**Four-wheeled teaching robot car kit**

**Who and why**
- Lower-secondary schools and clubs need a small robot car that pupils build themselves.
- It should show how gears, switches and simple circuits work, and run with no computer or programming.

**What it must do**
- Drive on four wheels at 0.2 m/s or more on a level floor, with fresh cells.
- Turn on the spot, also when fully loaded.
- Follow a black line 15 mm wide on white, through curves down to 100 mm radius.
- Turn away from an obstacle met at either front corner.
- Carry 150 g of further kit pieces.

**Limits**
- Ready to run, it fits a storage tray 190 mm long, 170 mm wide and 150 mm high.
- No more than 550 g with cells.
- 10 mm clear of the floor, for track joints.
- 6 V supply from ordinary AA cells, which the school buys.
- Used indoors on smooth floors and tables, out of direct sun.

**Must fit**
- The schools' construction sets: holes at 10 mm pitch, M3 screws and nuts.

**Handling by pupils**
- Built and taken apart with simple hand tools; no soldering or glue.
- Wheels held fast by a hand must do no damage.
- No wrong connection made by a pupil may short the cells unprotected.

**Business**
- 5,000 kits a year.
- A cheap product: cost matters in every choice.
- Processes and suppliers are open.

---

**What a turn on the spot costs**

Turning on the spot decides the drive. A steered axle can't do it and needs a linkage, so the car steers by skidding: the wheels of one side run forward, those of the other back. That drags all four tyres sideways.

I allow 360 g for the car, 100 g for cells and 150 g of extra pieces, so about 6 N. With a grip of 1, a wheelbase of 64 mm and a track of 139 mm, each side must push with 6 × 32 / 139 = 1.4 N. On a 51.4 mm tyre that is 0.036 N·m a side. A short wheelbase and a wide track keep this low.

On an uneven floor the car may stand on two diagonal wheels, with 3 N on each. I use that, and 3 N sideways at the floor, for the structure.

**One motor for two wheels**

Four geared motors would be simple, but at 0.24 A each they could draw almost 1 A from AA cells. I use one 130-size motor a side, geared to both wheels: 6 V, 6000 rpm, 16 ohm, 3.2 mN·m stalled.

A 9-tooth pinion drives two 36/9 compound gears in turn. The second drives a large idler on each side, then a small idler, then the 34-tooth axle gear. The ratio is 4 × 4 × 34/9 = 60. Each axle has the same number of meshes, so both wheels turn the same way. The small idlers are needed: the axles lie 23.6 mm from the large idlers' pins, while 36 and 34 teeth of module 0.5 meshing directly reach only 17.5 mm.

The driver drops 0.4 V, so the wheels turn at 5600 / 60 = 93 rpm, or 0.25 m/s unloaded. It limits each motor to 0.2 V / 0.82 ohm = 0.24 A, which gives 2.1 mN·m. Through the gears, at 60% efficiency, that is 0.075 N·m a side, twice what the loaded turn needs. A stalled motor then makes 0.24² × 16, or about 1 W, and its cup is open over both flats of the can.

Without losses, the three kinds of mesh up to the large idlers carry at most 0.9, 3.7 and 15 N, so their teeth widen from 1.4 to 1.7 and 3.3 mm. The gears are moulded acetal. Those between the motor's pinion and the axle gears run on greased 2 mm steel pins that are seated in both halves of the gearbox. The axles are headed steel wire, running directly in the ABS case and cover. A flange on each axle takes the push when a pupil fits a wheel, so that push doesn't work against the gear's press fit.

Wheels are moulded ABS with a hexagon socket. Only its last 2.2 mm has crush ribs, so a wheel goes on and comes off by hand. The rubber tyre is stretched over a bead on the rim.

**A deck that is also a piece of the set**

A flat plate would need brackets to hang the gearboxes from. I fold the sides of a 1 mm steel sheet down instead: 93 × 98 mm, with flanges 19 mm deep. It has 45 holes on top and nine in each flange, at 10 mm pitch. They are 4 mm, so M3 screws find their way in. With 63 holes in each of 5,000 decks a year, a punching die suits it better than cutting hole by hole.

One T-shaped ABS block does six jobs. Four sit inside the flanges and carry the gearboxes on their stems. Two, joined stem to stem, hang the sensor board under the deck. One mould thus makes 30,000 pieces a year. The blocks, arms, gearbox shells and wheels are all moulded ABS, with draft so that they leave the mould.

Four cells make 6 V. I bolt on two bought two-cell holders with 8 mm between them; the cable to the sensor board goes down through that gap. They overhang the deck's rear by 26.5 mm, which the tray allows.

**Finding the line and the wall**

Two reflective sensors 23 mm apart straddle the line. With 15 mm tape centred between them, each sensor's middle is 4 mm off the tape. When one sees black, the motor on its side reverses.

They look at the floor from 12.6 mm. Bolt play adds up to 0.7 mm at the flange, 0.4 at the gearbox and 0.4 between the hanging blocks, so the height lies between 11.1 and 14.1 mm. The sensors' range is 15 mm. Comparators with trimmers do the deciding, so no processor is needed. Like the drivers, fuse and resistors, they aren't among the model's parts yet.

For obstacles, an ultrasonic sensor would need timing electronics and would hide the principle. A microswitch with a long lever shows it openly. Each sits on an angled arm at a front corner; its lever is 41 mm long and moves 12 degrees. When it is pressed, the motor on the other side reverses and the car turns away.

The levers must reach past the tyres, or an obstacle there catches a front tyre and the car doesn't turn away. On arms bent 45 degrees and held by two screws each, the tips would lie 11 mm inside the tyres' outer faces, and still 2.5 mm inside with the arms turned out 8 degrees, as the play of the screws allows both. So each arm is bent 65 degrees, and two pegs in the deck's holes, 20 mm apart with its one screw between them, hold it at one angle. The tips stand 77.8 mm from the car's middle, and the tyres' faces 74.3 mm. Of these 3.5 mm, the play of the pegs can take 1.0 and that of the switch's screws 1.6, so 0.9 mm is left at worst.

**Leads that pupils can mix up**

Every lead ends in a keyed plug, and in the pupil's build none has to be threaded through another part, so all are made up beforehand. The plug board puts the two holders, a 0.75 A resettable fuse and the rocker switch in series. Both leads of the switch lie behind the fuse. The two-way plugs are alike, so a cell holder could land on the feelers' signal socket. A 1 kilohm resistor in each signal line keeps that from being a short circuit.

The rocker switch is soldered to a small board. That board slides into claws on a strip, and the deck's flange shuts it in.

**Who builds what**

The factory assembles the gearboxes, with gears laid into the cover and the case closed over them, and solders the boards. The pupil bolts on the arms, holders, blocks, plug board and switch strip, then the gearboxes and the sensor board, with 27 M3 screws and nuts. The wheels go on next, with a finger behind the gearbox, and the plugs last. Service is the same in reverse; with its wheels off, two screws free a gearbox, and two more its motor, whose plug passes through the hole in the cup's end.

**Check against the brief**

- Speed: met by calculation. At 0.2 m/s the motors still have about 1.7 N of thrust to spare. It falls as the cells fade.
- Turn on the spot, loaded: met by calculation, 0.036 N·m needed and 0.075 available a side.
- Line of 15 mm, 100 mm radius: to be tested, with the trimmers set on the track.
- Obstacle at a front corner: missed where it is lower than 68 mm, as it passes under the levers, and at a wall met squarely, as the car doesn't turn; the rest is to be tested. The lever tips reach past the tyres, by 3.5 mm and at worst by 0.9.
- Extra 150 g: met. It is in the drive's load, and each outer row of the deck keeps six free holes, though beside the cell holders only pieces up to 8 mm wide fit.
- Tray of 190 × 170 × 150 mm: met. The car is 168 mm long, 163 mm wide with both levers pressed (167 mm with all play taken up), and about 135 mm high over the loops of wire. The levers' flags, still to be drawn, must keep within this too.
- Mass: met, about 460 g of the 550 g allowed, with cells, by estimate.
- Floor clearance of 10 mm: met only with the sensor board level, 11.1 mm at worst. One screw joins the hanging blocks, so only its friction keeps the board from tilting, and 3 degrees would use up the 1.1 mm to spare. The blocks need a key against turning; without it, the joint must be set square and tight.
- 6 V from AA cells: met. 10 mm pitch and M3: met along each row of holes; the deck's rows lie 20 mm apart. Of the pupil's screws, only those of the feeler switches are M2.
- Hand tools, no solder or glue: met. Cross-head screwdrivers of sizes 0 and 1, a 2 mm hex key and spanners of 4 and 5.5 mm fit all the pupil's screws and nuts; only the factory solders.
- Held wheels: to be tested, at 1 W a motor.
- Mixed-up plugs: every order to be tried. A cell holder also fits a motor's socket, where it bypasses the fuse; whether the driver blocks its current has to be worked out first, and if not, each holder needs its own fuse.
- Indoor use: met. The sensors have no shroud, so sun would blind them.
- Cost: not costed. Parts, moulds and assembly have to be priced for 5,000 kits a year.

Some weak spots remain. Between the feelers is a gap of about 86 mm, where a chair leg reaches the sensor board's lamps unnoticed. The control has no memory, so square against a wall the car backs off and comes again. Such a wall meets both corners, so this stays open: one feeler's signal needs a delay circuit that holds it a little longer, to make the car turn. The deck's rows are 20 mm apart, which puts the hanging blocks 10 mm left of the middle and the sensors 5 mm left. And the axle gears stand out of the gearbox, so dust gets in.

One fault I don't accept. The levers' lower edges are 68 mm above the floor and the tyres only 51 mm high, so a lower obstacle passes under a lever and catches a front tyre. Before release, each lever must get a light plastic flag at its tip, hanging ahead of the tyre to about 15 mm above the floor. The model doesn't have the flags yet.

design.py (build123d, millimetres) builds the pieces and their assembly, and ends with product, the parts list, where each made piece names the folder of its shop programs. Its other words: bodies: what moves as one, the first standing still; joins: how the copies of a body hold; joints: a tree, each at 0 in the pose drawn; stops: copies that meet at the end of a range; couples: gears, screws, belts and cables; rolls: how it runs on the floor; cables: drawn only; order: each copy with the way it comes from, and how far; show: about six seconds of the product at work; along: threaded on before the wire is fixed; carries: the load of its use; yearly: how many are made in a year; spec: the ratings, loads, sizes and flows of such a product; drives: what moves each axis. Part 1 of 2:

FILE: design.py
"""Four-wheeled teaching robot car: a punched deck, two gearboxes, two feelers and a line-sensor board.
The car faces -x and its left side is -y."""
from math import acos, asin, atan2, cos, degrees, hypot, pi, radians, sin, tan

from build123d import *


# ---- The kit's grid
PITCH = 10
HOLE = 3.4  # clearance for M3
SINK_D = 6.2  # counterbore for a pan head
DRAFT, BLOCK_DRAFT = 1, 0.6
SHUT_OFF_DRAFT = 3  # where the halves of a mould shut on each other

# ---- Deck
DECK_L, DECK_W, SHEET, BEND_R = 93, 98, 1, 1
FLANGE_H, FLANGE_R, FLANGE_HOLE_DROP = 19, 4.5, 12
DECK_HOLE, COLUMNS, ROWS, ROW_PITCH = 4, 9, 5, 20

# ---- Blocks and beams
T_WIDE, T_THICK, T_CORNER, T_SINK, CROSS_HOLE = 9, 10, 1, 2, 3.6
NUT_POCKET = 5.7  # across flats, on both faces at the stem's end; takes an M3 nut (ISO 4032) or pan head
T_CORE_L, T_CORE_W, T_CORE_DEPTH = 6, 1.8, 8.4  # core-outs in the back
STRIP_HOLES, STRIP_W, STRIP_T, STRIP_SINK, STRIP_X = 7, 11.5, 4, 1.2, 10
STRIP_FRONT_SCREW, STRIP_REAR_SCREW = PITCH, -2 * PITCH
STRIP_BOSS_D, STRIP_GAP = 7, 5.8  # two bosses hold the strip off the flange
CLAW_T, CLAW_LIP, CLAW_WALL, CLAW_L = 1.2, 2.5, 1.5, 5.6  # two claws take the ends of the switch board
SPACER_D, SPACER_BORE = 6, 3.2  # brings the strip's front nut out to where a spanner reaches it
BEAM_CORNER, BEAM_EDGE = 1.5, 0.6
BLOCK_L, BLOCK_W, BLOCK_H, BLOCK_HOLES = 38, 9.5, 10, 4
BLOCK_X, BLOCK_Y = -25, ROW_PITCH
ARM_W, ARM_T, ARM_BEND = 10, 4.2, 65  # the bend brings the lever's tip out past the tyre
ARM_TAIL, ARM_ROOT, ARM_TIP = 4.5, 32, 24.7  # behind the rear peg; screw to knee; knee to end
ARM_PEG_D, ARM_PEG, ARM_RECESS = 3.7, 0.8, 0.8  # two pegs sit in the deck's holes and fix the arm's angle
ARM_X, ARM_Y = -30, 2 * ROW_PITCH  # at its screw, midway between the pegs
HANGER_X, HANGER_Y = -40, -10

# ---- Wheels
TYRE_D, TYRE_W, TYRE_BORE, TYRE_SHOULDER = 51.4, 9.6, 41.4, 1.4  # the bore is 2% under the rim
TREAD_RIBS, TREAD_GROOVE, TREAD_DEPTH = 48, 1.3, 0.5
RIM_D, RIM_WALL = 42.2, 1.2
BEAD_W, BEAD_H = 2, 0.7  # keeps the tyre on
HUB_D, HUB_FACE, HUB_BACK, HUB_WALL, HUB_EDGE = 12, 3.8, 4, 1.6, 1.5
SOCKET_D, SOCKET_BACK, SOCKET_END = 6.6, 6.5, 1.8
SOCKET_GRIP = 2.2  # only the socket's far end is tight, so that a hand's 60 N seats the wheel
GRIP_RIBS, GRIP_RIB_W, GRIP_PRESS = 3, 0.5, 0.1  # crush ribs there, on every other flat; tight by this on the diameter
SPOKES = 6
SPOKE_ROWS = [(4.7, -0.4, 4.4, 4.2), (9, -1.5, 5, 4.4), (14, -1.5, 6.2, 4.4), (20.3, 0, 7.4, 4.4)]  # radius, sweep, width, depth
WHEELBASE, TRACK, DRIVE_X, AXLE_DROP = 64, 139, 5, 47.5
AXLE_D, AXLE_L, AXLE_CHAMFER = 3, 23, 0.3
AXLE_FLATS, HEX_L, GEAR_SEAT_D, FLANGE_D, FLANGE_T = 2.5, 8.2, 3.5, 5, 0.8  # the wheel's hexagon, the gear's seat and its shoulder
PRESS, SLIP, RUN = 0.03, 0.1, 0.2  # moulded bores, on the diameter: tight, locating, free
JOURNAL_PLAY, SEAT_PLAY = 0.1, 0.04  # gears and axles in their bearings, pins in their seats: a mesh opens by 0.14 at most
LEAD_IN = 0.3

# ---- Gearbox; x runs along it from its middle, y up from the axles, z outward from its inner face
CASE_OUTLINE = [(22, 22.5), (43.5, 17.5), (43.5, 1.5), (36, -3.7), (29, -3.7), (15, 0)]  # one half, from the top down
CASE_T, CASE_CORNER, CASE_EDGE = 12, 3, 0.8
WALL, FLOOR, ROOT_R = 1.5, 1.5, 0.5
MOUNT_X, MOUNT_D = 25, 6
CASE_SCREW_AT, TAP_BOSS_D, TAP_PILOT, TAP_CLEAR, TAP_DEPTH = (37.8, 12), 5, 1.65, 2.4, 5.6  # for 2.2 tapping screws
AXLE_BOSS_D, HUB_FOOT, BOSS_OUT = 6, 3, 2.5
PIN_D, PIN_BOSS_D, PIN_END, PIN_PLAY, PIN_FLOOR = 2, 4.4, 13, 0.4, 1
LARGE_PIN_L, SMALL_PIN_L = 14, 12
MODULE, PRESSURE_ANGLE, SHIFT, BACKLASH = 0.5, 20, 0.35, 0.1  # small gears are shifted out; large ones are shifted in, and take the backlash
ADDENDUM, DEDENDUM = 1, 1.25  # contact ratio 1.37 or more, and 1.15 with all play taken up
Z_PINION, Z_LARGE, Z_SMALL = 9, 36, 13
Z_AXLE = 34
WIDTH_A, WIDTH_B, WIDTH_C = 1.4, 1.7, 3.3  # the teeth widen with the torque, from plane to plane
RIM_GAP, TIP_GAP, GEAR_WEB, GEAR_RIM = 0.8, 0.3, 2, 1.5  # between the faces of two wheels; between teeth and a boss
COLLAR_D, COLLAR_H, END_PLAY = 3.5, 0.4, 0.1  # the gears bear on thrust collars, with this play at each end
GATE_R, DIMPLE_D, DIMPLE = 4.5, 1.8, 0.3  # sinks the scar of the gate
PINION_L, PINION_CAP = 4, 1  # its closed end stops on the motor's shaft
MOTOR_SWING = -30  # about the first gear, so that the motor clears the seat of the second gear's pin
MOTOR_D, MOTOR_FLATS, MOTOR_L = 20, 15, 25  # 130-size can motor
MOTOR_BOSS_D, MOTOR_BOSS_L, MOTOR_TAIL_D, MOTOR_TAIL_L, SHAFT_D, SHAFT_L = 6, 1.6, 10, 2, 2, 9.5
MOTOR_TAB_X, MOTOR_TAB_L, TAB_T, TAB_SLOT = 7.2, 4.5, 0.4, 3.4
SEAT_D, PILOT_L, PINION_ROOM = 9.4, 2, 6.6
CLIP_Y, CLIP_SLIT, CLIP_POST, CLIP_H = 4.3, 1, (1.3, 2), 3  # grips a motor lead above its tab
POST_X, RIB, EAR_T = 15, 1.2, 1.6
VENT_W, VENT_FROM = 8.5, 6  # at its narrow end; bares both flats of the can
MOTOR_VOLTS, MOTOR_RPM, MOTOR_OHMS, STALL_TORQUE, TRAIN_EFFICIENCY = 6, 6000, 16, 0.0032, 0.6
DRIVER_DROP, SENSE_VOLTS, SENSE_OHMS = 0.4, 0.2, 0.82  # the driver holds each motor to 0.24 A, or 1 W when it is stalled

# ---- Electrics
BOARD_T = 1.6
PLUG_BOARD_L, PLUG_BOARD_W, PLUG_BOARD_AT = 42, 32, (-26, 8)
SENSOR_BOARD_L, SENSOR_BOARD_W, SENSOR_BOARD_AT = 55, 41, (-36.5, -5)
BOARD_HOLE = 3.2
WAY, POST, POST_HOLE, HEADER_W, HEADER_H, LOCK_H, LOCK_T = 2.54, 0.64, 1.2, 5.8, 3.2, 11.5, 0.8  # Molex KK 254
PLUG_W, PLUG_H, PLUG_WELL = 4.8, 12.8, 3
HEADERS = {  # ways, x, y on the plug board, angle
    "left cells": (2, -8.5, -10.5, 180), "right cells": (2, 0, -10.5, 180), "power switch": (2, 8, -10.5, 180),
    "right feeler": (3, -3.5, 2.5, 0), "left feeler": (3, 5.5, 2.5, 0),
    "feeler signals": (2, -12.3, -1.5, 90), "drive supply": (2, 14, -3, -90)}
ANGLED_HEADERS = {"left motor": (2, 5), "drive loom": (4, -5), "right motor": (2, -15)}  # ways, y under the sensor board's rear edge
ELBOW = 2  # from an angled header's body to its tails
SPARE_HOLE, SPARE_HOLE_AT = 3.5, (11.5, 14)  # a pair, in the sensor board
LED_X, LED_Y, LED_REACH, LED_RISE, LED_LEG, LED_HOLE = -21, 14.5, 7, 2, 0.5, 0.9  # on the sensor board
SENSOR_X, SENSOR_Y, SENSOR_SIZE, SENSOR_ROWS, SENSOR_HOLE = 17.5, 11.5, (5.8, 10.2, 7), 5.5, 1  # Vishay TCRT5000L
SENSOR_CLIPS, SENSOR_CLIP_HOLE, SENSOR_CORNER = 3.8, 2.5, 1.6
STAND_OFF_D, STAND_OFF = 4, 2  # the sensors look at the floor from 12.6 mm, within their range of 15
HOLDER_L, HOLDER_W, HOLDER_H, HOLDER_X, HOLDER_END = 58, 32, 15.5, 44, 1.4
CELL_D, CELL_Y, CELL_Z = 14.6, 7.6, 8.6  # AA, IEC LR6
HOLDER_NOTCH, HOLDER_SCREWS, HOLDER_SEAT = 17, (30, 40), 2.4
EYELET_D, EYELET_RIM, EYELET_LIP, LINK_T = 3, 4.6, 0.6, 0.3
HOLDER_WELL_D, HOLDER_WELL, HOLDER_EYE, HOLDER_GROOVE = 8, 0.5, 6.5, 0.8  # the faces of its end walls
SWITCH_L, SWITCH_T, SWITCH_BACK, SWITCH_FRONT, SWITCH_HOLES, M2_HOLE = 20, 6.5, 3, 6.6, 9.5, 2.3  # subminiature microswitch
SWITCH_ON_ARM, SWITCH_TAB_PITCH, SWITCH_TAB_L = 15, 8, 3.5
LEVER_AT, LEVER_L, LEVER_W, LEVER_T, LEVER_REST = (-8, 8.5), 41, 4, 0.4, 6.5
ROCKER_X, ROCKER_BODY, ROCKER_BEZEL, ROCKER_WING = 13.5, (13, 8.5, 9.5), (15, 10.5, 1.3), (0.7, 4, 7)  # KCD11
ROCKER_KEY_L, ROCKER_KEY_W, ROCKER_TILT, ROCKER_WELL = 10, 6, 12, 2.5
ROCKER_TAB_PITCH, ROCKER_TAB = 5, (0.5, 2.8, 5)
SWITCH_BOARD_L, SWITCH_BOARD_W, TAB_HOLE, LEAD_HOLE = 16, 5, (1, 3.2), 1  # soldered across the rocker switch's tabs

# ---- Fasteners: head diameter and height; across flats and thickness
PAN_HEAD = {2: (4, 1.6), 2.2: (4.2, 1.8), 3: (5.6, 2.4)}
NUT = {2: (4, 1.6), 3: (5.5, 2.4)}
CSK_D, CSK_H = 6.7, 1.85

# ---- Sizes that follow from these
AXLE_Z = TYRE_D / 2
DECK_Z = AXLE_Z + AXLE_DROP
FLANGE_HOLE_Z = DECK_Z - FLANGE_HOLE_DROP
CASE_Y = DECK_W / 2 - SHEET
MOUNT_Y = AXLE_DROP - FLANGE_HOLE_DROP - 2 * PITCH
TRAIN_Y = CASE_OUTLINE[0][1] / 2
THRUST = COLLAR_H + END_PLAY  # from a wheel's face to what its collar bears on
PLANE_A = FLOOR + THRUST
PLANE_B = PLANE_A + WIDTH_A + RIM_GAP
PLANE_C = PLANE_B + WIDTH_B + RIM_GAP
SEAM = CASE_T / 2
SHOULDER = HUB_FOOT + END_PLAY + FLANGE_T
HUB_L = PLANE_C - SHOULDER
TAP_TOP = FLOOR + TAP_DEPTH
PINION_Z = PLANE_A + WIDTH_A + END_PLAY - PINION_L
SEAT_H = SHAFT_L + PINION_CAP - PINION_L - PINION_Z
WHEEL_Z = TRACK / 2 - CASE_Y
RATIO = (Z_LARGE / Z_PINION) ** 2 * Z_AXLE / Z_PINION
ANGLED_HEADER_X = SENSOR_BOARD_L / 2 - HEADER_H - ELBOW
SWITCH_BOARD_DROP = CLAW_T + END_PLAY + BOARD_T
ROCKER_TABS = [(k * ROCKER_TAB_PITCH, 0) for k in (-1, 0, 1)]
SWITCH_LEADS = [(k * ROCKER_TAB_PITCH / 2, 0) for k in (-1, 1)]
HANGER_Z = DECK_Z - SHEET - T_WIDE / 2
SENSOR_BOARD_Z = HANGER_Z - 4 * PITCH - T_WIDE / 2
PLUG_BOARD_SCREWS = [(BLOCK_X + side * (BLOCK_HOLES - 1) * PITCH / 2, BLOCK_Y) for side in (-1, 1)]
PLUG_BOARD_HOLES = [(x - PLUG_BOARD_AT[0], y - PLUG_BOARD_AT[1]) for x, y in PLUG_BOARD_SCREWS]
SENSOR_BOARD_SCREWS = [(HANGER_X - T_THICK, HANGER_Y + side * PITCH) for side in (-1, 1)]
SENSOR_BOARD_HOLES = [(x - SENSOR_BOARD_AT[0], SENSOR_BOARD_AT[1] - y) for x, y in SENSOR_BOARD_SCREWS]
LEVER_RUN, LEVER_FALL = SWITCH_L / 2 - LEVER_AT[0], LEVER_AT[1] - SWITCH_FRONT
LEVER_TRAVEL = LEVER_REST + degrees(atan2(LEVER_FALL, LEVER_RUN) - asin(LEVER_T / 2 / hypot(LEVER_FALL, LEVER_RUN)))
STANDING = (Align.CENTER, Align.CENTER, Align.MIN)
HANGING = (Align.CENTER, Align.CENTER, Align.MAX)


def polar(r, angle):
    return r * cos(radians(angle)), r * sin(radians(angle))


def centre_distance(z1, z2):
    return MODULE * (z1 + z2) / 2


def small_idler_place():
    """Where the small idler meshes with both the large idler and the axle gear, above the line between them."""
    a, b = centre_distance(Z_LARGE, Z_SMALL), centre_distance(Z_SMALL, Z_AXLE)
    dx, dy = WHEELBASE / 2 - IDLER_X, -TRAIN_Y
    c = hypot(dx, dy)
    x, y = polar(a, degrees(atan2(dy, dx) + acos((a * a + c * c - b * b) / (2 * a * c))))
    return IDLER_X + x, TRAIN_Y + y


def pair(x, y):
    return [(-x, y), (x, y)]


def row(count, pitch):
    return [((k - (count - 1) / 2) * pitch, 0) for k in range(count)]


IDLER_X = centre_distance(Z_PINION, Z_LARGE)
LARGE_PINS, SMALL_PINS, CENTRE_PIN = pair(IDLER_X, TRAIN_Y), pair(*small_idler_place()), (0, TRAIN_Y)
MOTOR_AT = tuple(a + b for a, b in zip(LARGE_PINS[0], polar(IDLER_X, MOTOR_SWING)))
AXLES, MOUNTS, CASE_SCREWS = pair(WHEELBASE / 2, 0), pair(MOUNT_X, MOUNT_Y), pair(*CASE_SCREW_AT)
POSTS = [(MOTOR_AT[0] + x, y) for x, y in pair(POST_X, MOTOR_AT[1])]
SPARE_HOLES = [(SPARE_HOLE_AT[0], side * SPARE_HOLE_AT[1]) for side in (-1, 1)]


def round_features(places, d, start, length, taper=0, mode=Mode.ADD):
    """Bosses or holes of diameter d from the plane z = start, in the part that is being built."""
    with BuildSketch(Plane.XY.offset(start), mode=Mode.PRIVATE) as circles:
        with Locations(*places):
            Circle(d / 2)
    extrude(circles.sketch, amount=length, taper=taper, mode=mode)


def bores(places, d, mouth, depth, draft=0):
    """Holes with a lead-in at z = mouth, of diameter d at their far end; a negative depth runs down."""
    way, widest = 1 if depth > 0 else -1, d + 2 * abs(depth) * tan(radians(draft))
    round_features(places, widest, mouth, depth, draft, Mode.SUBTRACT)
    round_features(places, widest + 2 * LEAD_IN, mouth, way * (LEAD_IN + 0.1), 45, Mode.SUBTRACT)


def cored_holes(places, d, bottom, waist, top):
    """Through holes that widen both ways from z = waist, where the two core pins meet."""
    for end in (bottom, top):
        round_features(places, d, waist, end - waist, -BLOCK_DRAFT, Mode.SUBTRACT)


# ======== Frame
def make_deck():
    """A channel with its top face at z = 0."""
    with BuildPart() as deck:
        with BuildSketch(Plane.YZ):
            with Locations((0, -FLANGE_H)):
                RectangleRounded(DECK_W, 2 * FLANGE_H, BEND_R + SHEET)
                RectangleRounded(DECK_W - 2 * SHEET, 2 * (FLANGE_H - SHEET), BEND_R, mode=Mode.SUBTRACT)
            Rectangle(DECK_W, 2 * FLANGE_H, mode=Mode.INTERSECT)
        extrude(amount=DECK_L / 2, both=True)
        fillet(deck.edges().filter_by(Axis.Y).group_by(Axis.Z)[0], FLANGE_R)
        with BuildSketch():
            with GridLocations(PITCH, ROW_PITCH, COLUMNS, ROWS):
                Circle(DECK_HOLE / 2)
        extrude(amount=-SHEET, mode=Mode.SUBTRACT)
        with BuildSketch(Plane.XZ):
            with Locations((0, -FLANGE_HOLE_DROP)), GridLocations(PITCH, 0, COLUMNS, 1):
                Circle(DECK_HOLE / 2)
        extrude(amount=DECK_W / 2, both=True, mode=Mode.SUBTRACT)
    return deck.part


def make_t_block():
    """The crossbar lies along x, the stem points to -y, and the counterbores face +z."""
    cells = [(-PITCH, 0), (0, 0), (PITCH, 0), (0, -PITCH), (0, -2 * PITCH)]
    with BuildPart() as block:
        with BuildSketch() as outline:
            Rectangle(2 * PITCH + T_WIDE, T_WIDE)
            with Locations((0, -PITCH)):
                Rectangle(T_WIDE, 2 * PITCH + T_WIDE)
            fillet(outline.vertices(), T_CORNER)
        extrude(amount=T_THICK / 2, both=True, taper=BLOCK_DRAFT)
        ends = block.edges().group_by(Axis.Z)
        fillet(ends[0] + ends[-1], BEAM_EDGE)
        round_features(cells[:-1], SINK_D, T_THICK / 2, -T_SINK, DRAFT, Mode.SUBTRACT)
        for side in (-1, 1):
            with BuildSketch(Plane.XY.offset(side * (T_THICK / 2 - T_SINK))):
                with Locations(cells[-1]):
                    RegularPolygon(NUT_POCKET / 2, 6, major_radius=False)
            extrude(amount=side * T_SINK, taper=-BLOCK_DRAFT, mode=Mode.SUBTRACT)
        cored_holes(cells, HOLE, -T_THICK / 2, 0, T_THICK / 2)
        with BuildSketch(Plane.XY.offset(-T_THICK / 2)):
            with Locations(*pair(PITCH / 2, 0)):
                SlotOverall(T_CORE_L, T_CORE_W, rotation=90)
            with Locations((0, -PITCH / 2), (0, -1.5 * PITCH)):
                SlotOverall(T_CORE_L, T_CORE_W)
        extrude(amount=T_CORE_DEPTH, taper=BLOCK_DRAFT, mode=Mode.SUBTRACT)
        with Locations(*pair(PITCH, 0)):
            Cylinder(CROSS_HOLE / 2, T_WIDE + 1, rotation=(90, 0, 0), mode=Mode.SUBTRACT)
        with Locations((0, -PITCH)):
            Cylinder(CROSS_HOLE / 2, T_WIDE + 1, rotation=(0, 90, 0), mode=Mode.SUBTRACT)
    return block.part


def make_switch_strip():
    """Seven-hole strip on the right flange. The power switch stands on its edge, and two claws and a groove in its back hold the switch board."""
    holes, top, half = row(STRIP_HOLES, PITCH), STRIP_W / 2, SWITCH_BOARD_L / 2 + END_PLAY
    middle, lip, foot = STRIP_X - ROCKER_X, top - CLAW_T, top - SWITCH_BOARD_DROP
    with BuildPart() as strip:
        with BuildSketch():
            RectangleRounded(STRIP_HOLES * PITCH, STRIP_W, BEAM_CORNER)
        extrude(amount=STRIP_T, taper=DRAFT)
        fillet(strip.edges().group_by(Axis.Z)[-1], BEAM_EDGE)
        round_features([(STRIP_FRONT_SCREW, 0), (STRIP_REAR_SCREW, 0)], STRIP_BOSS_D, 0, -STRIP_GAP, DRAFT)
        with BuildSketch():
            claw = [(half - CLAW_LIP, top), (half - CLAW_LIP, lip), (half, lip), (half, foot), (half + CLAW_WALL, foot), (half + CLAW_WALL, top)]
            for side in (-1, 1):
                Polygon(*[(middle + side * x, y) for x, y in claw[::side]], align=None)
        extrude(amount=-CLAW_L, taper=BLOCK_DRAFT)
        chamfer(strip.edges().filter_by_position(Axis.Z, -CLAW_L - 0.01, -CLAW_L + 0.01).group_by(Axis.Y)[-1], LEAD_IN)
        with BuildSketch():
            with Locations((middle, lip)):
                Rectangle(2 * half, BOARD_T + 2 * END_PLAY, align=(Align.CENTER, Align.MAX))
        extrude(amount=(ROCKER_BODY[1] + SWITCH_BOARD_W) / 2 - STRIP_GAP + END_PLAY, taper=BLOCK_DRAFT, mode=Mode.SUBTRACT)
        round_features(holes, SINK_D, STRIP_T, -STRIP_SINK, 10, Mode.SUBTRACT)
        cored_holes(holes, HOLE, -STRIP_GAP, 0, STRIP_T)
    return strip.part


def along_arm_tip(length):
    x, y = polar(length, 180 - ARM_BEND)
    return x - ARM_ROOT, y


def make_feeler_arm():
    """Angled beam, alike on both faces: turned over, it serves the other side."""
    knee = ARM_W / 2 * tan(radians(ARM_BEND / 2))
    tail, (tip_x, tip_y), (dx, dy) = PITCH + ARM_TAIL, along_arm_tip(ARM_TIP), polar(ARM_W / 2, 90 - ARM_BEND)
    with BuildPart() as arm:
        with BuildSketch() as outline:
            Polygon((tail, -ARM_W / 2), (tail, ARM_W / 2), (knee - ARM_ROOT, ARM_W / 2), (tip_x + dx, tip_y + dy),
                    (tip_x - dx, tip_y - dy), (-knee - ARM_ROOT, -ARM_W / 2), align=None)
            fillet(outline.vertices(), BEAM_CORNER)
        extrude(amount=ARM_T / 2, both=True, taper=DRAFT)
        for side in (-1, 1):
            with BuildSketch(Plane.XY.offset(side * ARM_T / 2)):
                with Locations(along_arm_tip(SWITCH_ON_ARM)):
                    SlotCenterToCenter(SWITCH_HOLES, PAN_HEAD[2][0] + 1, rotation=-ARM_BEND)
            extrude(amount=-side * ARM_RECESS, taper=DRAFT, mode=Mode.SUBTRACT)
            round_features(pair(PITCH, 0), ARM_PEG_D, side * ARM_T / 2, side * ARM_PEG, DRAFT)
        with BuildSketch():
            Circle(HOLE / 2)
            with Locations(*[along_arm_tip(SWITCH_ON_ARM + side * SWITCH_HOLES / 2) for side in (-1, 1)]):
                Circle(M2_HOLE / 2)
        extrude(amount=ARM_T / 2, both=True, taper=-DRAFT, mode=Mode.SUBTRACT)
    return arm.part


def make_board_block():
    """Four upright holes, and three cross holes between them."""
    with BuildPart() as block:
        with BuildSketch():
            RectangleRounded(BLOCK_L, BLOCK_W, BEAM_CORNER)
        extrude(amount=BLOCK_H / 2, both=True, taper=BLOCK_DRAFT)
        cored_holes(row(BLOCK_HOLES, PITCH), HOLE, -BLOCK_H / 2, 0, BLOCK_H / 2)
        with GridLocations(PITCH, 0, BLOCK_HOLES - 1, 1):
            Cylinder(HOLE / 2, BLOCK_W + 1, rotation=(90, 0, 0), mode=Mode.SUBTRACT)
    return block.part


# ======== Wheels
def make_wheel():
    """Six swept spokes; +z is the outer side."""
    lean = TYRE_W / 2 * tan(radians(DRAFT))
    rim, bore, hub = RIM_D / 2, RIM_D / 2 - RIM_WALL, HUB_D / 2
    floor, flat, crest = AXLE_L - WHEEL_Z, (AXLE_FLATS + SLIP) / 2, (AXLE_FLATS - GRIP_PRESS) / 2
    with BuildPart() as rib:
        with BuildSketch(Plane.YZ):
            Polygon((flat, floor), (crest, floor), (crest, floor - SOCKET_GRIP), (flat, floor - SOCKET_GRIP - 2 * LEAD_IN), align=None)
        extrude(amount=GRIP_RIB_W / 2, both=True)
    with BuildPart() as spoke:
        for radius, sweep_by, width, depth in SPOKE_ROWS:
            with BuildSketch(Plane.YZ.offset(radius)):
                with Locations((sweep_by, 0)):
                    Ellipse(width / 2, depth / 2)
        loft()
    with BuildPart() as wheel:
        with BuildSketch(Plane.XZ) as section:
            half = [(rim + BEAD_H, BEAD_W / 4), (rim, BEAD_W / 2), (rim - lean, TYRE_W / 2), (bore + lean, TYRE_W / 2)]
            Polygon(*[(r, -z) for r, z in reversed(half)], *half, (bore, 0), align=None)
            Polygon((0, -SOCKET_BACK), (SOCKET_D / 2 - lean, -SOCKET_BACK), (SOCKET_D / 2 + lean, SOCKET_END),
                    (hub - HUB_WALL - lean, SOCKET_END), (hub - HUB_WALL, -HUB_BACK), (hub - lean, -HUB_BACK), (hub, 0),
                    (hub - lean, HUB_FACE), (0, HUB_FACE), align=None)
            fillet([v for v in section.vertices() if v.X > 0 and abs(v.Z + v.Y - HUB_FACE) < 0.01], HUB_EDGE)
        revolve(axis=Axis.Z)
        with PolarLocations(0, SPOKES):
            add(spoke.part)
        # Hexagon socket; the axle's end rides up the ribs, and stops on its floor
        with BuildSketch(Plane.XY.offset(-SOCKET_BACK)):
            RegularPolygon(flat, 6, major_radius=False)
        extrude(amount=SOCKET_BACK + floor, mode=Mode.SUBTRACT)
        with PolarLocations(0, GRIP_RIBS):
            add(rib.part)
        round_features([(0, 0)], AXLE_D + 2 * LEAD_IN, -SOCKET_BACK, 2 * LEAD_IN, 45, Mode.SUBTRACT)
    return wheel.part


def make_tyre():
    """Drawn with its free bore: it is stretched over the rim. The ribs of the two halves are staggered."""
    bore = TYRE_BORE / 2
    with BuildPart() as tyre:
        with BuildSketch(Plane.XZ) as section:
            with Locations((bore, 0)):
                Rectangle(TYRE_D / 2 - bore, TYRE_W, align=(Align.MIN, Align.CENTER))
            fillet(section.vertices().group_by(Axis.X)[-1], TYRE_SHOULDER)
            Polygon((bore, -BEAD_W * 0.65), (RIM_D / 2 + BEAD_H, -BEAD_W / 4), (RIM_D / 2 + BEAD_H, BEAD_W / 4), (bore, BEAD_W * 0.65),
                    align=None, mode=Mode.SUBTRACT)
        revolve(axis=Axis.Z)
        for side, start in ((1, 0), (-1, 180 / TREAD_RIBS)):
            with BuildSketch():
                with PolarLocations(TYRE_D / 2, TREAD_RIBS, start):
                    Rectangle(2 * TREAD_DEPTH, TREAD_GROOVE)
            extrude(amount=side * TYRE_W / 2, mode=Mode.SUBTRACT)
    return tyre.part


def axle_profile():
    """Radius and height: inner journal, flange, knurled seat of the gear, outer journal and wheel end."""
    r, seat, flange, seat_end = AXLE_D / 2, GEAR_SEAT_D / 2, FLANGE_D / 2, PLANE_C + WIDTH_C
    return [(0, 0), (r - AXLE_CHAMFER, 0), (r, AXLE_CHAMFER), (r, SHOULDER - FLANGE_T), (flange, SHOULDER - FLANGE_T), (flange, SHOULDER),
            (seat, SHOULDER), (seat, seat_end), (r, seat_end + THRUST), (r, AXLE_L - AXLE_CHAMFER), (r - AXLE_CHAMFER, AXLE_L), (0, AXLE_L)]


def make_axle():
    """Its flange stops the gear, and passes the push on a wheel to the case."""
    with BuildPart() as axle:
        with BuildSketch(Plane.XZ):
            Polygon(*axle_profile(), align=None)
        revolve(axis=Axis.Z)
        with BuildSketch(Plane.XY.offset(AXLE_L)):
            Circle(AXLE_D)
            RegularPolygon(AXLE_FLATS / 2, 6, major_radius=False, mode=Mode.SUBTRACT)
        extrude(amount=-HEX_L, mode=Mode.SUBTRACT)
    return axle.part


# ======== Gearbox
def gear_outline(teeth):
    """Involute teeth with round roots, the first on +x."""
    shift, alpha = SHIFT if teeth < 17 else -SHIFT, radians(PRESSURE_ANGLE)
    pitch = MODULE * teeth / 2
    base, tip, root = pitch * cos(alpha), pitch + MODULE * (ADDENDUM + shift), pitch - MODULE * (DEDENDUM - shift)
    thickness = MODULE * (pi / 2 + 2 * shift * tan(alpha)) - (BACKLASH if shift < 0 else 0)

    def flank(r, angle):
        roll = acos(min(base / r, 1))
        half = degrees(thickness / (2 * pitch) + tan(alpha) - alpha - tan(roll) + roll)
        return polar(r, angle - half), polar(r, angle + half)

    with BuildSketch(mode=Mode.PRIVATE) as outline:
        with BuildLine():
            for k in range(teeth):
                angle = 360 * k / teeth
                start, middle, top = (flank(r, angle) for r in (base, (base + tip) / 2, tip))
                for side in (0, 1):
                    ThreePointArc(start[side], middle[side], top[side])
                Line(*top)
                ThreePointArc(start[1], polar(root, angle + 180 / teeth), flank(base, angle + 360 / teeth)[0])
        make_face()
    return outline.sketch


def gate_dimple(radius, face, way):
    round_features([(radius, 0)], DIMPLE_D, face, way * DIMPLE, 30, Mode.SUBTRACT)


def make_pinion():
    with BuildPart() as gear:
        extrude(gear_outline(Z_PINION), amount=PINION_L)
        bores([(0, 0)], SHAFT_D - PRESS, 0, PINION_L - PINION_CAP)
        gate_dimple(0, PINION_L, -1)
    return gear.part


def compound_gear(wheel_width, teeth_end, end):
    """A large wheel from z = 0 with a collar under it, and a pinion."""
    with BuildPart() as gear:
        extrude(gear_outline(Z_LARGE), amount=wheel_width)
        extrude(gear_outline(Z_PINION), amount=teeth_end)
        round_features([(0, 0)], COLLAR_D, -COLLAR_H, end + COLLAR_H)
        bores([(0, 0)], PIN_D + JOURNAL_PLAY, end, -end - COLLAR_H)
        gate_dimple(GATE_R, 0, 1)
    return gear.part


def make_first_gear():
    """The collar of a large idler bears on the end of its pinion."""
    length = PLANE_C - THRUST - PLANE_A
    return compound_gear(WIDTH_A, length, length)


def make_second_gear():
    length = PLANE_C + WIDTH_C - PLANE_B
    return compound_gear(WIDTH_B, length, length + COLLAR_H)


def core_out(teeth, hub_d, face, way):
    """Thins a wide gear to a web between its hub and its rim."""
    with BuildSketch(Plane.XY.offset(face), mode=Mode.PRIVATE) as ring:
        Circle(MODULE * (teeth / 2 - DEDENDUM - SHIFT) - GEAR_RIM)
        Circle(hub_d / 2, mode=Mode.SUBTRACT)
    extrude(ring.sketch, amount=way * (WIDTH_C - GEAR_WEB), taper=DRAFT, mode=Mode.SUBTRACT)


def idler_hub():
    round_features([(0, 0)], COLLAR_D, -COLLAR_H, WIDTH_C + 2 * COLLAR_H)
    bores([(0, 0)], PIN_D + JOURNAL_PLAY, WIDTH_C + COLLAR_H, -WIDTH_C - 2 * COLLAR_H)


def make_large_idler():
    with BuildPart() as gear:
        extrude(gear_outline(Z_LARGE), amount=WIDTH_C)
        core_out(Z_LARGE, PIN_D + 2 * GEAR_RIM, WIDTH_C, -1)
        idler_hub()
        gate_dimple(GATE_R, 0, 1)
    return gear.part


def make_small_idler():
    with BuildPart() as gear:
        extrude(gear_outline(Z_SMALL), amount=WIDTH_C)
        idler_hub()
    return gear.part


def make_axle_gear():
    with BuildPart() as gear:
        extrude(gear_outline(Z_AXLE), amount=WIDTH_C)
        core_out(Z_AXLE, AXLE_BOSS_D, 0, 1)
        round_features([(0, 0)], AXLE_BOSS_D, 0, -HUB_L, DRAFT)
        round_features([(0, 0)], FLANGE_D, WIDTH_C, COLLAR_H)
        bores([(0, 0)], GEAR_SEAT_D - PRESS, -HUB_L, HUB_L + WIDTH_C + COLLAR_H)
        gate_dimple(GATE_R, WIDTH_C, -1)
    return gear.part


def case_outline(inset=0):
    """The gearbox's outline at its seam."""
    with BuildSketch(Plane.XY.offset(SEAM), mode=Mode.PRIVATE) as outline:
        Polygon(*reversed(CASE_OUTLINE), *[(-x, y) for x, y in CASE_OUTLINE], align=None)
        fillet(outline.vertices(), CASE_CORNER)
        if inset:
            offset(amount=-inset)
    return outline.sketch


def hub_notches():
    """Room in the case's lower wall for the hubs of the axle gears."""
    with BuildPart() as notches:
        with BuildSketch(Plane.XY.offset(HUB_FOOT)):
            with Locations(*AXLES):
                Rectangle(AXLE_BOSS_D + 1, 2 * AXLE_BOSS_D)
        extrude(amount=SEAM - HUB_FOOT, taper=-3 * DRAFT)
    return notches.part


def gear_windows():
    """Openings in the cover's lower wall for the teeth of the axle gears."""
    with BuildPart() as windows:
        round_features(AXLES, MODULE * (Z_AXLE + 4), SEAM, CASE_T - FLOOR - SEAM, 3 * DRAFT)
    return windows.part


def relieved_boss(at, wheel_at, start, end):
    """A thrust boss round a pin, cut back where the large wheel on the next pin passes."""
    with BuildSketch(Plane.XY.offset(start), mode=Mode.PRIVATE) as boss:
        with Locations(at):
            Circle(PIN_BOSS_D / 2)
        with Locations(wheel_at):
            Circle(MODULE * (Z_LARGE / 2 + ADDENDUM - SHIFT) + TIP_GAP, mode=Mode.SUBTRACT)
    extrude(boss.sketch, amount=end - start)


def make_gear_case():
    """The inner half, with the motor's seat on its back."""
    notches = hub_notches()
    with BuildPart() as case:
        extrude(case_outline(), amount=-SEAM, taper=DRAFT)
        fillet(case.edges().group_by(Axis.Z)[0], CASE_EDGE)
        extrude(case_outline(WALL), amount=FLOOR - SEAM, taper=DRAFT, mode=Mode.SUBTRACT)
        fillet(case.edges().filter_by_position(Axis.Z, FLOOR - 0.01, FLOOR + 0.01), ROOT_R)
        # Bosses inside
        round_features(MOUNTS, MOUNT_D, FLOOR, SEAM - FLOOR, DRAFT)
        round_features(CASE_SCREWS, TAP_BOSS_D, FLOOR, TAP_DEPTH, DRAFT)
        round_features(SMALL_PINS, PIN_BOSS_D, FLOOR, PLANE_C - THRUST - FLOOR, DRAFT)
        relieved_boss(CENTRE_PIN, LARGE_PINS[0], FLOOR, PLANE_B - THRUST)
        round_features(LARGE_PINS[1:], PIN_BOSS_D + 2 * ROOT_R, FLOOR, PLANE_B - RIM_GAP - FLOOR, DRAFT)
        relieved_boss(LARGE_PINS[1], CENTRE_PIN, PLANE_B - RIM_GAP, PLANE_C - THRUST)
        with BuildSketch(Plane.XY.offset(FLOOR)):
            with Locations(*AXLES):
                Circle(AXLE_BOSS_D / 2)
                Rectangle(AXLE_BOSS_D, AXLE_BOSS_D / 2, align=(Align.CENTER, Align.MAX))
        extrude(amount=HUB_FOOT - FLOOR, taper=DRAFT)
        add(notches, mode=Mode.SUBTRACT)
        # The motor's seat, ribbed to the two posts of its cup
        round_features([MOTOR_AT], SEAT_D, 0, -SEAT_H, DRAFT)
        round_features(POSTS, TAP_BOSS_D, 0, -SEAT_H, DRAFT)
        round_features([CENTRE_PIN, *LARGE_PINS], PIN_BOSS_D, 0, PIN_END - LARGE_PIN_L - PIN_FLOOR, DRAFT)
        with BuildSketch():
            with Locations(MOTOR_AT):
                Rectangle(2 * POST_X, RIB)
        extrude(amount=-SEAT_H, taper=BLOCK_DRAFT)
        # Holes
        bores([MOTOR_AT], MOTOR_BOSS_D + SLIP, -SEAT_H, PILOT_L, BLOCK_DRAFT)
        round_features([MOTOR_AT], PINION_ROOM, PILOT_L - SEAT_H, SEAT_H - PILOT_L + FLOOR, -DRAFT, Mode.SUBTRACT)
        bores(POSTS, TAP_PILOT, -SEAT_H, TAP_DEPTH, BLOCK_DRAFT)
        bores(CASE_SCREWS, TAP_PILOT, TAP_TOP, -TAP_DEPTH, BLOCK_DRAFT)
        bores(AXLES, AXLE_D + JOURNAL_PLAY, HUB_FOOT, -HUB_FOOT)
        cored_holes(MOUNTS, HOLE, 0, FLOOR / 2, SEAM)
        for places, plane, length in ((LARGE_PINS[:1], PLANE_A, LARGE_PIN_L), ([CENTRE_PIN], PLANE_B, LARGE_PIN_L),
                                      (LARGE_PINS[1:], PLANE_C, LARGE_PIN_L), (SMALL_PINS, PLANE_C, SMALL_PIN_L)):
            bores(places, PIN_D + SEAT_PLAY, plane - THRUST, PIN_END - length - plane + THRUST, BLOCK_DRAFT)
    return case.part


def make_gear_cover():
    """The outer half. It seats the outer ends of the five pins; the axle gears stand out of its lower wall."""
    ceiling, pins, windows = CASE_T - FLOOR, [CENTRE_PIN, *LARGE_PINS, *SMALL_PINS], gear_windows()
    with BuildPart() as cover:
        extrude(case_outline(), amount=CASE_T - SEAM, taper=DRAFT)
        fillet(cover.edges().group_by(Axis.Z)[-1], CASE_EDGE)
        extrude(case_outline(WALL), amount=ceiling - SEAM, taper=DRAFT, mode=Mode.SUBTRACT)
        fillet(cover.edges().filter_by_position(Axis.Z, ceiling - 0.01, ceiling + 0.01), ROOT_R)
        add(windows, mode=Mode.SUBTRACT)
        round_features(MOUNTS, MOUNT_D, ceiling, SEAM - ceiling, DRAFT)
        round_features(CASE_SCREWS, TAP_BOSS_D, ceiling, TAP_TOP - ceiling, DRAFT)
        round_features(pins, PIN_BOSS_D, CASE_T, BOSS_OUT, DRAFT)
        round_features(AXLES, AXLE_BOSS_D, CASE_T, BOSS_OUT, DRAFT)
        bores(pins, PIN_D + SEAT_PLAY, ceiling, PIN_END + PIN_PLAY - ceiling, BLOCK_DRAFT)
        bores(AXLES, AXLE_D + JOURNAL_PLAY, ceiling, FLOOR + BOSS_OUT)
        cored_holes(MOUNTS, HOLE, SEAM, CASE_T - FLOOR / 2, CASE_T)
        cored_holes(CASE_SCREWS, TAP_CLEAR, TAP_TOP, CASE_T - FLOOR / 2, CASE_T)
    return cover.part


def can_outline(grow=0):
    with BuildSketch(mode=Mode.PRIVATE) as outline:
        Circle(MOTOR_D / 2 + grow)
        Rectangle(2 * MOTOR_D, MOTOR_FLATS + 2 * grow, mode=Mode.INTERSECT)
        fillet(outline.vertices(), 1 + grow)
    return outline.sketch


CUP_PLAY = RUN / 2 + MOTOR_L * tan(radians(BLOCK_DRAFT))  # at its mouth


def cup_vents():
    """A window in each flat of the cup, open at its closed end."""
    outside, inside, end = MOTOR_FLATS / 2 + CUP_PLAY + WALL, MOTOR_FLATS / 2 + RUN, -MOTOR_L - WALL
    with BuildPart() as vents:
        with BuildSketch(Plane.XY.offset(-VENT_FROM)):
            with GridLocations(0, outside + inside + WALL, 1, 2):
                Rectangle(VENT_W, outside - inside + WALL)
        extrude(amount=end + VENT_FROM, taper=-SHUT_OFF_DRAFT)
    return vents.part


def make_motor_cup():
    """Holds the motor on its seat, and by its flats against turning."""
    vents = cup_vents()
    with BuildPart() as cup:
        extrude(can_outline(CUP_PLAY + WALL), amount=-MOTOR_L - WALL, taper=BLOCK_DRAFT)
        fillet(cup.edges().group_by(Axis.Z)[0], WALL)
        with BuildSketch():
            SlotCenterToCenter(2 * POST_X, TAP_BOSS_D + WALL)
        extrude(amount=-EAR_T, taper=DRAFT)
        extrude(can_outline(CUP_PLAY), amount=-MOTOR_L, taper=BLOCK_DRAFT, mode=Mode.SUBTRACT)
        fillet(cup.edges().filter_by_position(Axis.Z, -MOTOR_L - 0.01, -MOTOR_L + 0.01), ROOT_R)
        with BuildSketch(Plane.XY.offset(-MOTOR_L)):
            Circle(MOTOR_TAIL_D / 2 + RUN)
            SlotOverall(2 * (MOTOR_TAB_X + 1), TAB_SLOT)
        extrude(amount=-WALL, taper=-DRAFT, mode=Mode.SUBTRACT)
        with BuildSketch(Plane.XY.offset(-MOTOR_L - WALL / 2)):
            with Locations(*pair(MOTOR_TAB_X, CLIP_Y)), GridLocations(CLIP_SLIT + CLIP_POST[0], 0, 2, 1):
                Rectangle(*CLIP_POST)
        extrude(amount=-CLIP_H - WALL / 2, taper=BLOCK_DRAFT)
        add(vents, mode=Mode.SUBTRACT)
        round_features(pair(POST_X, 0), TAP_CLEAR, 0, -EAR_T, mode=Mode.SUBTRACT)
    return cup.part


def make_motor():
    """Can, magnets, end cap and solder tabs."""
    with BuildPart() as motor:
        extrude(can_outline(), amount=-MOTOR_L)
        fillet(motor.edges().group_by(Axis.Z)[0], ROOT_R)
        round_features([(0, 0)], MOTOR_BOSS_D, 0, MOTOR_BOSS_L)
        round_features([(0, 0)], MOTOR_TAIL_D, -MOTOR_L, -MOTOR_TAIL_L)
        round_features([(0, 0)], MOTOR_FLATS - 1.4, -1, 3 - MOTOR_L, mode=Mode.SUBTRACT)
        round_features([(0, 0)], SHAFT_D + 0.06, MOTOR_BOSS_L, -MOTOR_BOSS_L - MOTOR_L - 1, mode=Mode.SUBTRACT)
        with Locations(*[(x, y, -MOTOR_L) for x, y in pair(MOTOR_TAB_X, 0)]):
            Box(TAB_T, 2, MOTOR_TAB_L, align=HANGING)
    return motor.part


def make_motor_rotor():
    """Shaft with a knurled end, three-pole armature and commutator."""
    with BuildPart() as rotor:
        with BuildSketch(Plane.XY.offset(-4)):
            Circle(MOTOR_FLATS / 2 - 1.1)
            with PolarLocations(MOTOR_FLATS / 2 - 1, 3):
                Rectangle(6, 1.8, mode=Mode.SUBTRACT)
        extrude(amount=-12)
        round_features([(0, 0)], 4, -1.1, 3.2 - MOTOR_L)
        round_features([(0, 0)], SHAFT_D, SHAFT_L, -SHAFT_L - MOTOR_L - 0.8)
    return rotor.part


def make_capacitor():
    """Ceramic disc, its leads across the motor's tabs."""
    with BuildPart() as disc:
        Cylinder(2.3, 1.6)
        fillet(disc.edges().filter_by(GeomType.CIRCLE), 0.5)
        Cylinder(0.25, 2 * MOTOR_TAB_X - TAB_T, rotation=(0, 90, 0))
    return disc.part


# ======== Boards and what stands on them
def make_plug_board():
    with BuildPart() as board:
        with BuildSketch():
            Rectangle(PLUG_BOARD_L, PLUG_BOARD_W)
            with Locations(*PLUG_BOARD_HOLES):
                Circle(BOARD_HOLE / 2, mode=Mode.SUBTRACT)
            for count, x, y, angle in HEADERS.values():
                with Locations(Location((x, y), angle)), Locations(*row(count, WAY)):
                    Circle(POST_HOLE / 2, mode=Mode.SUBTRACT)
        extrude(amount=BOARD_T)
    return board.part


def make_sensor_board():
    """Its parts stand on +z, which faces the floor."""
    with BuildPart() as board:
        with BuildSketch():
            Rectangle(SENSOR_BOARD_L, SENSOR_BOARD_W)
            with Locations(*SENSOR_BOARD_HOLES):
                Circle(BOARD_HOLE / 2, mode=Mode.SUBTRACT)
            with Locations((LED_X, -LED_Y), (LED_X, LED_Y)), GridLocations(0, WAY, 1, 2):
                Circle(LED_HOLE / 2, mode=Mode.SUBTRACT)
            with Locations((SENSOR_X, -SENSOR_Y), (SENSOR_X, SENSOR_Y)), GridLocations(WAY, SENSOR_ROWS, 2, 2):
                Circle(SENSOR_HOLE / 2, mode=Mode.SUBTRACT)
            with Locations((SENSOR_X, -SENSOR_Y), (SENSOR_X, SENSOR_Y)), GridLocations(SENSOR_CLIPS, 0, 2, 1):
                Circle(SENSOR_CLIP_HOLE / 2, mode=Mode.SUBTRACT)
            with Locations(*SPARE_HOLES):
                Circle(SPARE_HOLE / 2, mode=Mode.SUBTRACT)
            for count, y in ANGLED_HEADERS.values():
                with Locations((ANGLED_HEADER_X, y)), GridLocations(0, WAY, 1, count):
                    Circle(POST_HOLE / 2, mode=Mode.SUBTRACT)
        extrude(amount=BOARD_T)
    return board.part


def make_switch_board():
    """Takes the rocker switch's tabs and its two leads.."""
    with BuildPart() as board:
        with BuildSketch():
            Rectangle(SWITCH_BOARD_L, SWITCH_BOARD_W)
            with Locations(*ROCKER_TABS):
                SlotOverall(TAB_HOLE[1], TAB_HOLE[0], rotation=90, mode=Mode.SUBTRACT)
            with Locations(*SWITCH_LEADS):
                Circle(LEAD_HOLE / 2, mode=Mode.SUBTRACT)
        extrude(amount=BOARD_T)
    return board.part


def make_header(count, angled=False):
    """Its lock wall is at -y. An angled one lies on that side, and its tails are bent down into the board."""
    with BuildPart() as header:
        Box(count * WAY, HEADER_W, HEADER_H, align=STANDING)
        with Locations((0, (LOCK_T - HEADER_W) / 2)):
            Box((count - 1) * WAY + POST, LOCK_T, LOCK_H, align=STANDING)
        with Locations(*row(count, WAY)):
            with Locations((0, HEADER_W / 2)):
                Box(1.2, 1.6, 1.2, align=STANDING, mode=Mode.SUBTRACT)
            with Locations((0, 0, LOCK_H - 1)):
                Box(POST, POST, LOCK_H - 1 + (ELBOW if angled else 3), align=HANGING)
            if angled:
                with Locations((0, POST / 2, -ELBOW)):
                    Box(POST, HEADER_W / 2 + 3, POST, align=(Align.CENTER, Align.MAX, Align.CENTER))
    return header.part


def make_plug(count):
    """Crimp housing, keyed by the ribs on both sides of the header's wall."""
    back = LOCK_T - HEADER_W / 2
    with BuildPart() as plug:
        with BuildSketch(Plane.XY.offset(HEADER_H)):
            with Locations((0, back + PLUG_W / 2)):
                Rectangle(count * WAY + 0.5, PLUG_W)
            with Locations(*pair(count * WAY / 2 - 0.15, back)):
                Rectangle(0.8, 2 * LOCK_T)
        extrude(amount=PLUG_H)
        with Locations(*row(count, WAY)):
            Box(POST - 0.04, POST - 0.04, LOCK_H, align=STANDING, mode=Mode.SUBTRACT)
            with Locations((0, 0, HEADER_H + PLUG_H)):
                Box(1.9, 2.4, PLUG_WELL, align=HANGING, mode=Mode.SUBTRACT)
            with Locations((0, back + PLUG_W, HEADER_H + 4)):
                Box(0.9, 1.6, 2.6, mode=Mode.SUBTRACT)
    return plug.part


def make_header_2():
    return make_header(2)


def make_header_3():
    return make_header(3)


def make_angled_header_2():
    return make_header(2, angled=True)


def make_angled_header_4():
    return make_header(4, angled=True)


def make_plug_2():
    return make_plug(2)


def make_plug_3():
    return make_plug(3)


def make_plug_4():
    return make_plug(4)


def make_led():
    """3 mm lamp with its legs bent; it points to -x."""
    with BuildPart() as led:
        with BuildSketch(Plane.XZ) as section:
            with Locations((-LED_REACH, LED_RISE)):
                Rectangle(5.2, 1.5, align=(Align.MAX, Align.MIN))
                Rectangle(1, 1.9, align=(Align.MAX, Align.MIN))
            fillet(section.vertices().group_by(Axis.X)[0].sort_by(Axis.Y)[-1], 1.4)
        revolve(axis=Axis((0, 0, LED_RISE), (1, 0, 0)))
        with GridLocations(0, WAY, 1, 2):
            with Locations((LED_LEG / 2, 0, LED_RISE)):
                Box(LED_REACH + LED_LEG, LED_LEG, LED_LEG, align=(Align.MAX, Align.CENTER, Align.CENTER))
            with Locations((0, 0, LED_RISE)):
                Box(LED_LEG, LED_LEG, LED_RISE + BOARD_T + 1, align=HANGING)
    return led.part


def make_line_sensor():
    """Infrared emitter and phototransistor side by side; the emitter is at the chamfered end, +y."""
    with BuildPart() as sensor:
        Box(*SENSOR_SIZE, align=STANDING)
        chamfer(sensor.edges().filter_by(Axis.Z).group_by(Axis.Y)[-1], SENSOR_CORNER)
        with GridLocations(0, SENSOR_ROWS - 1, 1, 2), Locations((0, 0, SENSOR_SIZE[2])):
            Cylinder(1.8, 2, align=HANGING, mode=Mode.SUBTRACT)
            with Locations((0, 0, -1.8)):
                Sphere(1.5)
        with GridLocations(WAY, SENSOR_ROWS, 2, 2):
            Box(LED_LEG, LED_LEG, STAND_OFF + BOARD_T + 1, align=HANGING)
        with GridLocations(SENSOR_CLIPS, 0, 2, 1):
            Box(1, 1.6, BOARD_T, align=HANGING)
    return sensor.part


def make_sensor_spacer():
    """On one pair of a sensor's leads.."""
    with BuildPart() as spacer:
        with BuildSketch():
            Circle(STAND_OFF_D / 2)
            with GridLocations(WAY, 0, 2, 1):
                Circle(LED_HOLE / 2, mode=Mode.SUBTRACT)
        extrude(amount=STAND_OFF)
    return spacer.part

# ======== Switches and cell holders
def make_microswitch():
    """Its lever lies on +y, its three tabs on -y."""
    with BuildPart() as switch:
        with BuildSketch():
            with Locations((0, (SWITCH_FRONT - SWITCH_BACK) / 2)):
                Rectangle(SWITCH_L, SWITCH_FRONT + SWITCH_BACK)
            with Locations((LEVER_AT[0], SWITCH_FRONT)):
                RectangleRounded(3, 2 * (LEVER_FALL + 1.1), 1)
            with Locations(*pair(SWITCH_HOLES / 2, 0)):
                Circle(M2_HOLE / 2, mode=Mode.SUBTRACT)
            with Locations(LEVER_AT):
                Circle(0.55, mode=Mode.SUBTRACT)
        extrude(amount=SWITCH_T / 2, both=True)
        with Locations((LEVER_AT[0], SWITCH_FRONT)):
            Box(4, 4, LEVER_W + RUN, align=(Align.CENTER, Align.MIN, Align.CENTER), mode=Mode.SUBTRACT)
        with Locations((LEVER_AT[0] + 5, SWITCH_FRONT)):
            Box(3.4, 5, 3, mode=Mode.SUBTRACT)
        with Locations((0, -SWITCH_BACK)), GridLocations(SWITCH_TAB_PITCH, 0, 3, 1):
            Box(TAB_T, SWITCH_TAB_L, 2.4, align=(Align.CENTER, Align.MAX, Align.CENTER))
    return switch.part


def make_feeler_lever():
    """The microswitch's lever at rest, with its pivot, its heel and the plunger."""
    with BuildPart() as lever:
        with BuildSketch():
            with Locations(Location(LEVER_AT, LEVER_REST)), Locations((LEVER_L / 2 - 0.9, 0)):
                Rectangle(LEVER_L + 1.8, LEVER_T)
            with Locations((LEVER_AT[0] - 1.6, SWITCH_FRONT)):
                Rectangle(LEVER_T, LEVER_FALL - LEVER_T / 2, align=(Align.CENTER, Align.MIN))
        extrude(amount=LEVER_W / 2, both=True)
        with Locations(LEVER_AT):
            Cylinder(0.5, SWITCH_T)
        with Locations(Location(LEVER_AT, LEVER_REST)), Locations((5, 0)):
            Box(1.6, 3, 2.6, align=(Align.CENTER, Align.MAX, Align.CENTER))
    return lever.part


ROCKER_TOP = ROCKER_BODY[2] + ROCKER_BEZEL[2]
ROCKER_PIVOT_Z = ROCKER_TOP - ROCKER_WELL + 1.2


def make_power_switch():
    """Miniature snap-in rocker switch, with a spring wing at each end."""
    with BuildPart() as switch:
        Box(*ROCKER_BODY, align=STANDING)
        fillet(switch.edges().filter_by(Axis.Z), 0.8)
        with BuildSketch(Plane.XY.offset(ROCKER_BODY[2])):
            RectangleRounded(*ROCKER_BEZEL[:2], 0.8)
        extrude(amount=ROCKER_BEZEL[2], taper=20)
        with BuildSketch(Plane.XZ):
            end, top = ROCKER_BODY[0] / 2, ROCKER_BODY[2] - 1
            Polygon((end, top - ROCKER_WING[2]), (end + ROCKER_WING[0], top - 1), (end, top), (-end, top), (-end - ROCKER_WING[0], top - 1),
                    (-end, top - ROCKER_WING[2]), align=None)
        extrude(amount=ROCKER_WING[1] / 2, both=True)
        with Locations(*ROCKER_TABS):
            Box(*ROCKER_TAB, align=HANGING)
        with Locations((0, 0, ROCKER_PIVOT_Z)):
            Cylinder(0.55, ROCKER_KEY_W + 1.6, rotation=(90, 0, 0), mode=Mode.SUBTRACT)
        with Locations((0, 0, ROCKER_TOP)):
            Box(ROCKER_KEY_L + 1.4, ROCKER_KEY_W + RUN, ROCKER_WELL, align=HANGING, mode=Mode.SUBTRACT)
    return switch.part


def make_rocker():
    """The power switch's key about its pivot, midway between on and off."""
    half = ROCKER_KEY_L / 2
    heel = (ROCKER_PIVOT_Z - ROCKER_TOP + ROCKER_WELL - half * sin(radians(ROCKER_TILT))) / cos(radians(ROCKER_TILT))
    with BuildPart() as key:
        with BuildSketch(Plane.XZ):
            with BuildLine():
                Polyline((-half, 3), (-half, -heel), (half, -heel), (half, 3))
                ThreePointArc((half, 3), (0, 2.2), (-half, 3))
            make_face()
        extrude(amount=ROCKER_KEY_W / 2, both=True)
        Cylinder(0.5, ROCKER_KEY_W + 1.4, rotation=(90, 0, 0))
    return key.part


HOLDER_INNER = HOLDER_L / 2 - HOLDER_END


def make_cell_holder():
    """Open tray for two AA cells."""
    with BuildPart() as tray:
        with BuildSketch(Plane.YZ) as end:
            Rectangle(HOLDER_W, HOLDER_H, align=(Align.CENTER, Align.MIN))
            fillet(end.vertices().group_by(Axis.Y)[-1], 4.5)
            fillet(end.vertices().group_by(Axis.Y)[0], 2.5)
            with Locations(*pair(CELL_Y, CELL_Z)):
                Circle(EYELET_D / 2, mode=Mode.SUBTRACT)
        extrude(amount=HOLDER_L / 2, both=True)
        with BuildSketch(Plane.YZ):
            with Locations(*pair(CELL_Y, CELL_Z)):
                Circle(CELL_D / 2)
            with Locations((0, CELL_Z - 2)):
                Rectangle(2 * CELL_Y + 10, HOLDER_H, align=(Align.CENTER, Align.MIN))
        extrude(amount=HOLDER_INNER, both=True, mode=Mode.SUBTRACT)
        # Finger notches, and the slits that let the sides spring
        with Locations((1, 0, CELL_Z - 0.6)):
            Box(HOLDER_NOTCH, HOLDER_W, HOLDER_H, align=STANDING, mode=Mode.SUBTRACT)
        with Locations(*[(x, 0, CELL_Z + 1) for x, _ in pair(HOLDER_INNER - 1.5, 0)]):
            Box(3, HOLDER_W, HOLDER_H, align=STANDING, mode=Mode.SUBTRACT)
        with BuildSketch(Plane.YZ.offset(HOLDER_INNER)):
            with Locations((0, CELL_Z)):
                SlotCenterToCenter(2 * CELL_Y, EYELET_RIM + 1)
        extrude(amount=LINK_T, mode=Mode.SUBTRACT)
        # The end walls: a well round each eyelet, an open eye behind the rear spring, and a groove between the cells
        for end in (-1, 1):
            with BuildSketch(Plane.YZ.offset(end * HOLDER_L / 2)):
                with Locations(*pair(CELL_Y, CELL_Z)):
                    Circle(HOLDER_WELL_D / 2)
                    Circle(EYELET_RIM / 2, mode=Mode.SUBTRACT)
                if end > 0:
                    Rectangle(HOLDER_GROOVE, HOLDER_H, align=(Align.CENTER, Align.MIN))
            extrude(amount=-end * HOLDER_WELL, mode=Mode.SUBTRACT)
        with BuildSketch(Plane.YZ.offset(HOLDER_INNER)):
            with Locations((CELL_Y, CELL_Z)):
                Circle(HOLDER_EYE / 2)
        extrude(amount=HOLDER_END, mode=Mode.SUBTRACT)
        screws = [(x - HOLDER_X, 0) for x in HOLDER_SCREWS]
        round_features(screws, CSK_D + 0.5, HOLDER_SEAT, HOLDER_H, mode=Mode.SUBTRACT)
        round_features(screws, CSK_D, HOLDER_SEAT, -CSK_H, 45, Mode.SUBTRACT)
        round_features(screws, HOLE, 0, HOLDER_SEAT, mode=Mode.SUBTRACT)
    return tray.part


def make_holder_eyelet():
    """Through an end wall, whose inner face is z = 0."""
    with BuildPart() as eyelet:
        round_features([(0, 0)], EYELET_RIM, 0, EYELET_LIP)
        round_features([(0, 0)], EYELET_D, 0, -HOLDER_END)
        round_features([(0, 0)], EYELET_RIM, -HOLDER_END, -EYELET_LIP, 30)
        Cylinder(0.9, 3 * HOLDER_END + 1, mode=Mode.SUBTRACT)
    return eyelet.part


def make_holder_spring():
    """Conical minus contact, at its free length."""
    with BuildPart() as spring:
        with BuildLine() as path:
            Helix(pitch=2.6, height=12, radius=4.2, center=(0, 0, EYELET_LIP - 0.15), cone_angle=-9)
        with BuildSketch(Plane(path.line @ 0, z_dir=path.line % 0)):
            Circle(0.35)
        sweep(path=path.line, is_frenet=True)
        round_features([(0, 0)], 9.6, 0, EYELET_LIP)
        round_features([(0, 0)], EYELET_RIM, 0, EYELET_LIP, mode=Mode.SUBTRACT)
    return spring.part


def make_holder_link():
    """Puts the two cells in series, and carries the rear spring on a collar."""
    with BuildPart() as link:
        with BuildSketch():
            SlotCenterToCenter(2 * CELL_Y, EYELET_RIM + 1)
        extrude(amount=LINK_T)
        round_features([(CELL_Y, 0)], EYELET_RIM, 0, -EYELET_LIP)
        round_features(pair(CELL_Y, 0), EYELET_D, LINK_T, -LINK_T - EYELET_LIP, mode=Mode.SUBTRACT)
    return link.part


# ======== Standard parts
def cross_recess(size, top):
    with BuildSketch(Plane.XY.offset(top), mode=Mode.PRIVATE) as cross:
        Rectangle(size, size / 4)
        Rectangle(size / 4, size)
    extrude(cross.sketch, amount=-size * 0.45, mode=Mode.SUBTRACT)


def pan_screw(d, length, point=0.3):
    head, height = PAN_HEAD[d]
    tip = d / 2 - point if point < 1 else 0.2
    with BuildPart() as screw:
        with BuildSketch(Plane.XZ):
            with BuildLine():
                Polyline((0.28 * head, height), (0, height), (0, -length), (tip, -length), (d / 2, point - length), (d / 2, 0), (head / 2, 0), (head / 2, 0.42 * height))
                RadiusArc((head / 2, 0.42 * height), (0.28 * head, height), -0.7 * height)
            make_face()
        revolve(axis=Axis.Z)
        cross_recess(d, height)
    return screw.part


def countersunk_screw(d, length):
    with BuildPart() as screw:
        with BuildSketch(Plane.XZ):
            Polygon((0, -length), (d / 2 - 0.3, -length), (d / 2, 0.3 - length), (d / 2, -CSK_H), (CSK_D / 2, 0), (0, 0), align=None)
        revolve(axis=Axis.Z)
        with BuildSketch():
            RegularPolygon(1, 6, major_radius=False)
        extrude(amount=-1.3, mode=Mode.SUBTRACT)
    return screw.part


def nut(d):
    flats, thick = NUT[d]
    with BuildPart() as hexagon:
        with BuildSketch():
            RegularPolygon(flats / 2, 6, major_radius=False)
            Circle(d / 2, mode=Mode.SUBTRACT)
        extrude(amount=thick)
        with BuildSketch(Plane.XZ):
            Polygon((0, 0), (flats / 2, 0), (flats * 0.6, flats * 0.08), (flats * 0.6, thick - flats * 0.08), (flats / 2, thick), (0, thick), align=None)
        revolve(axis=Axis.Z, mode=Mode.INTERSECT)
    return hexagon.part
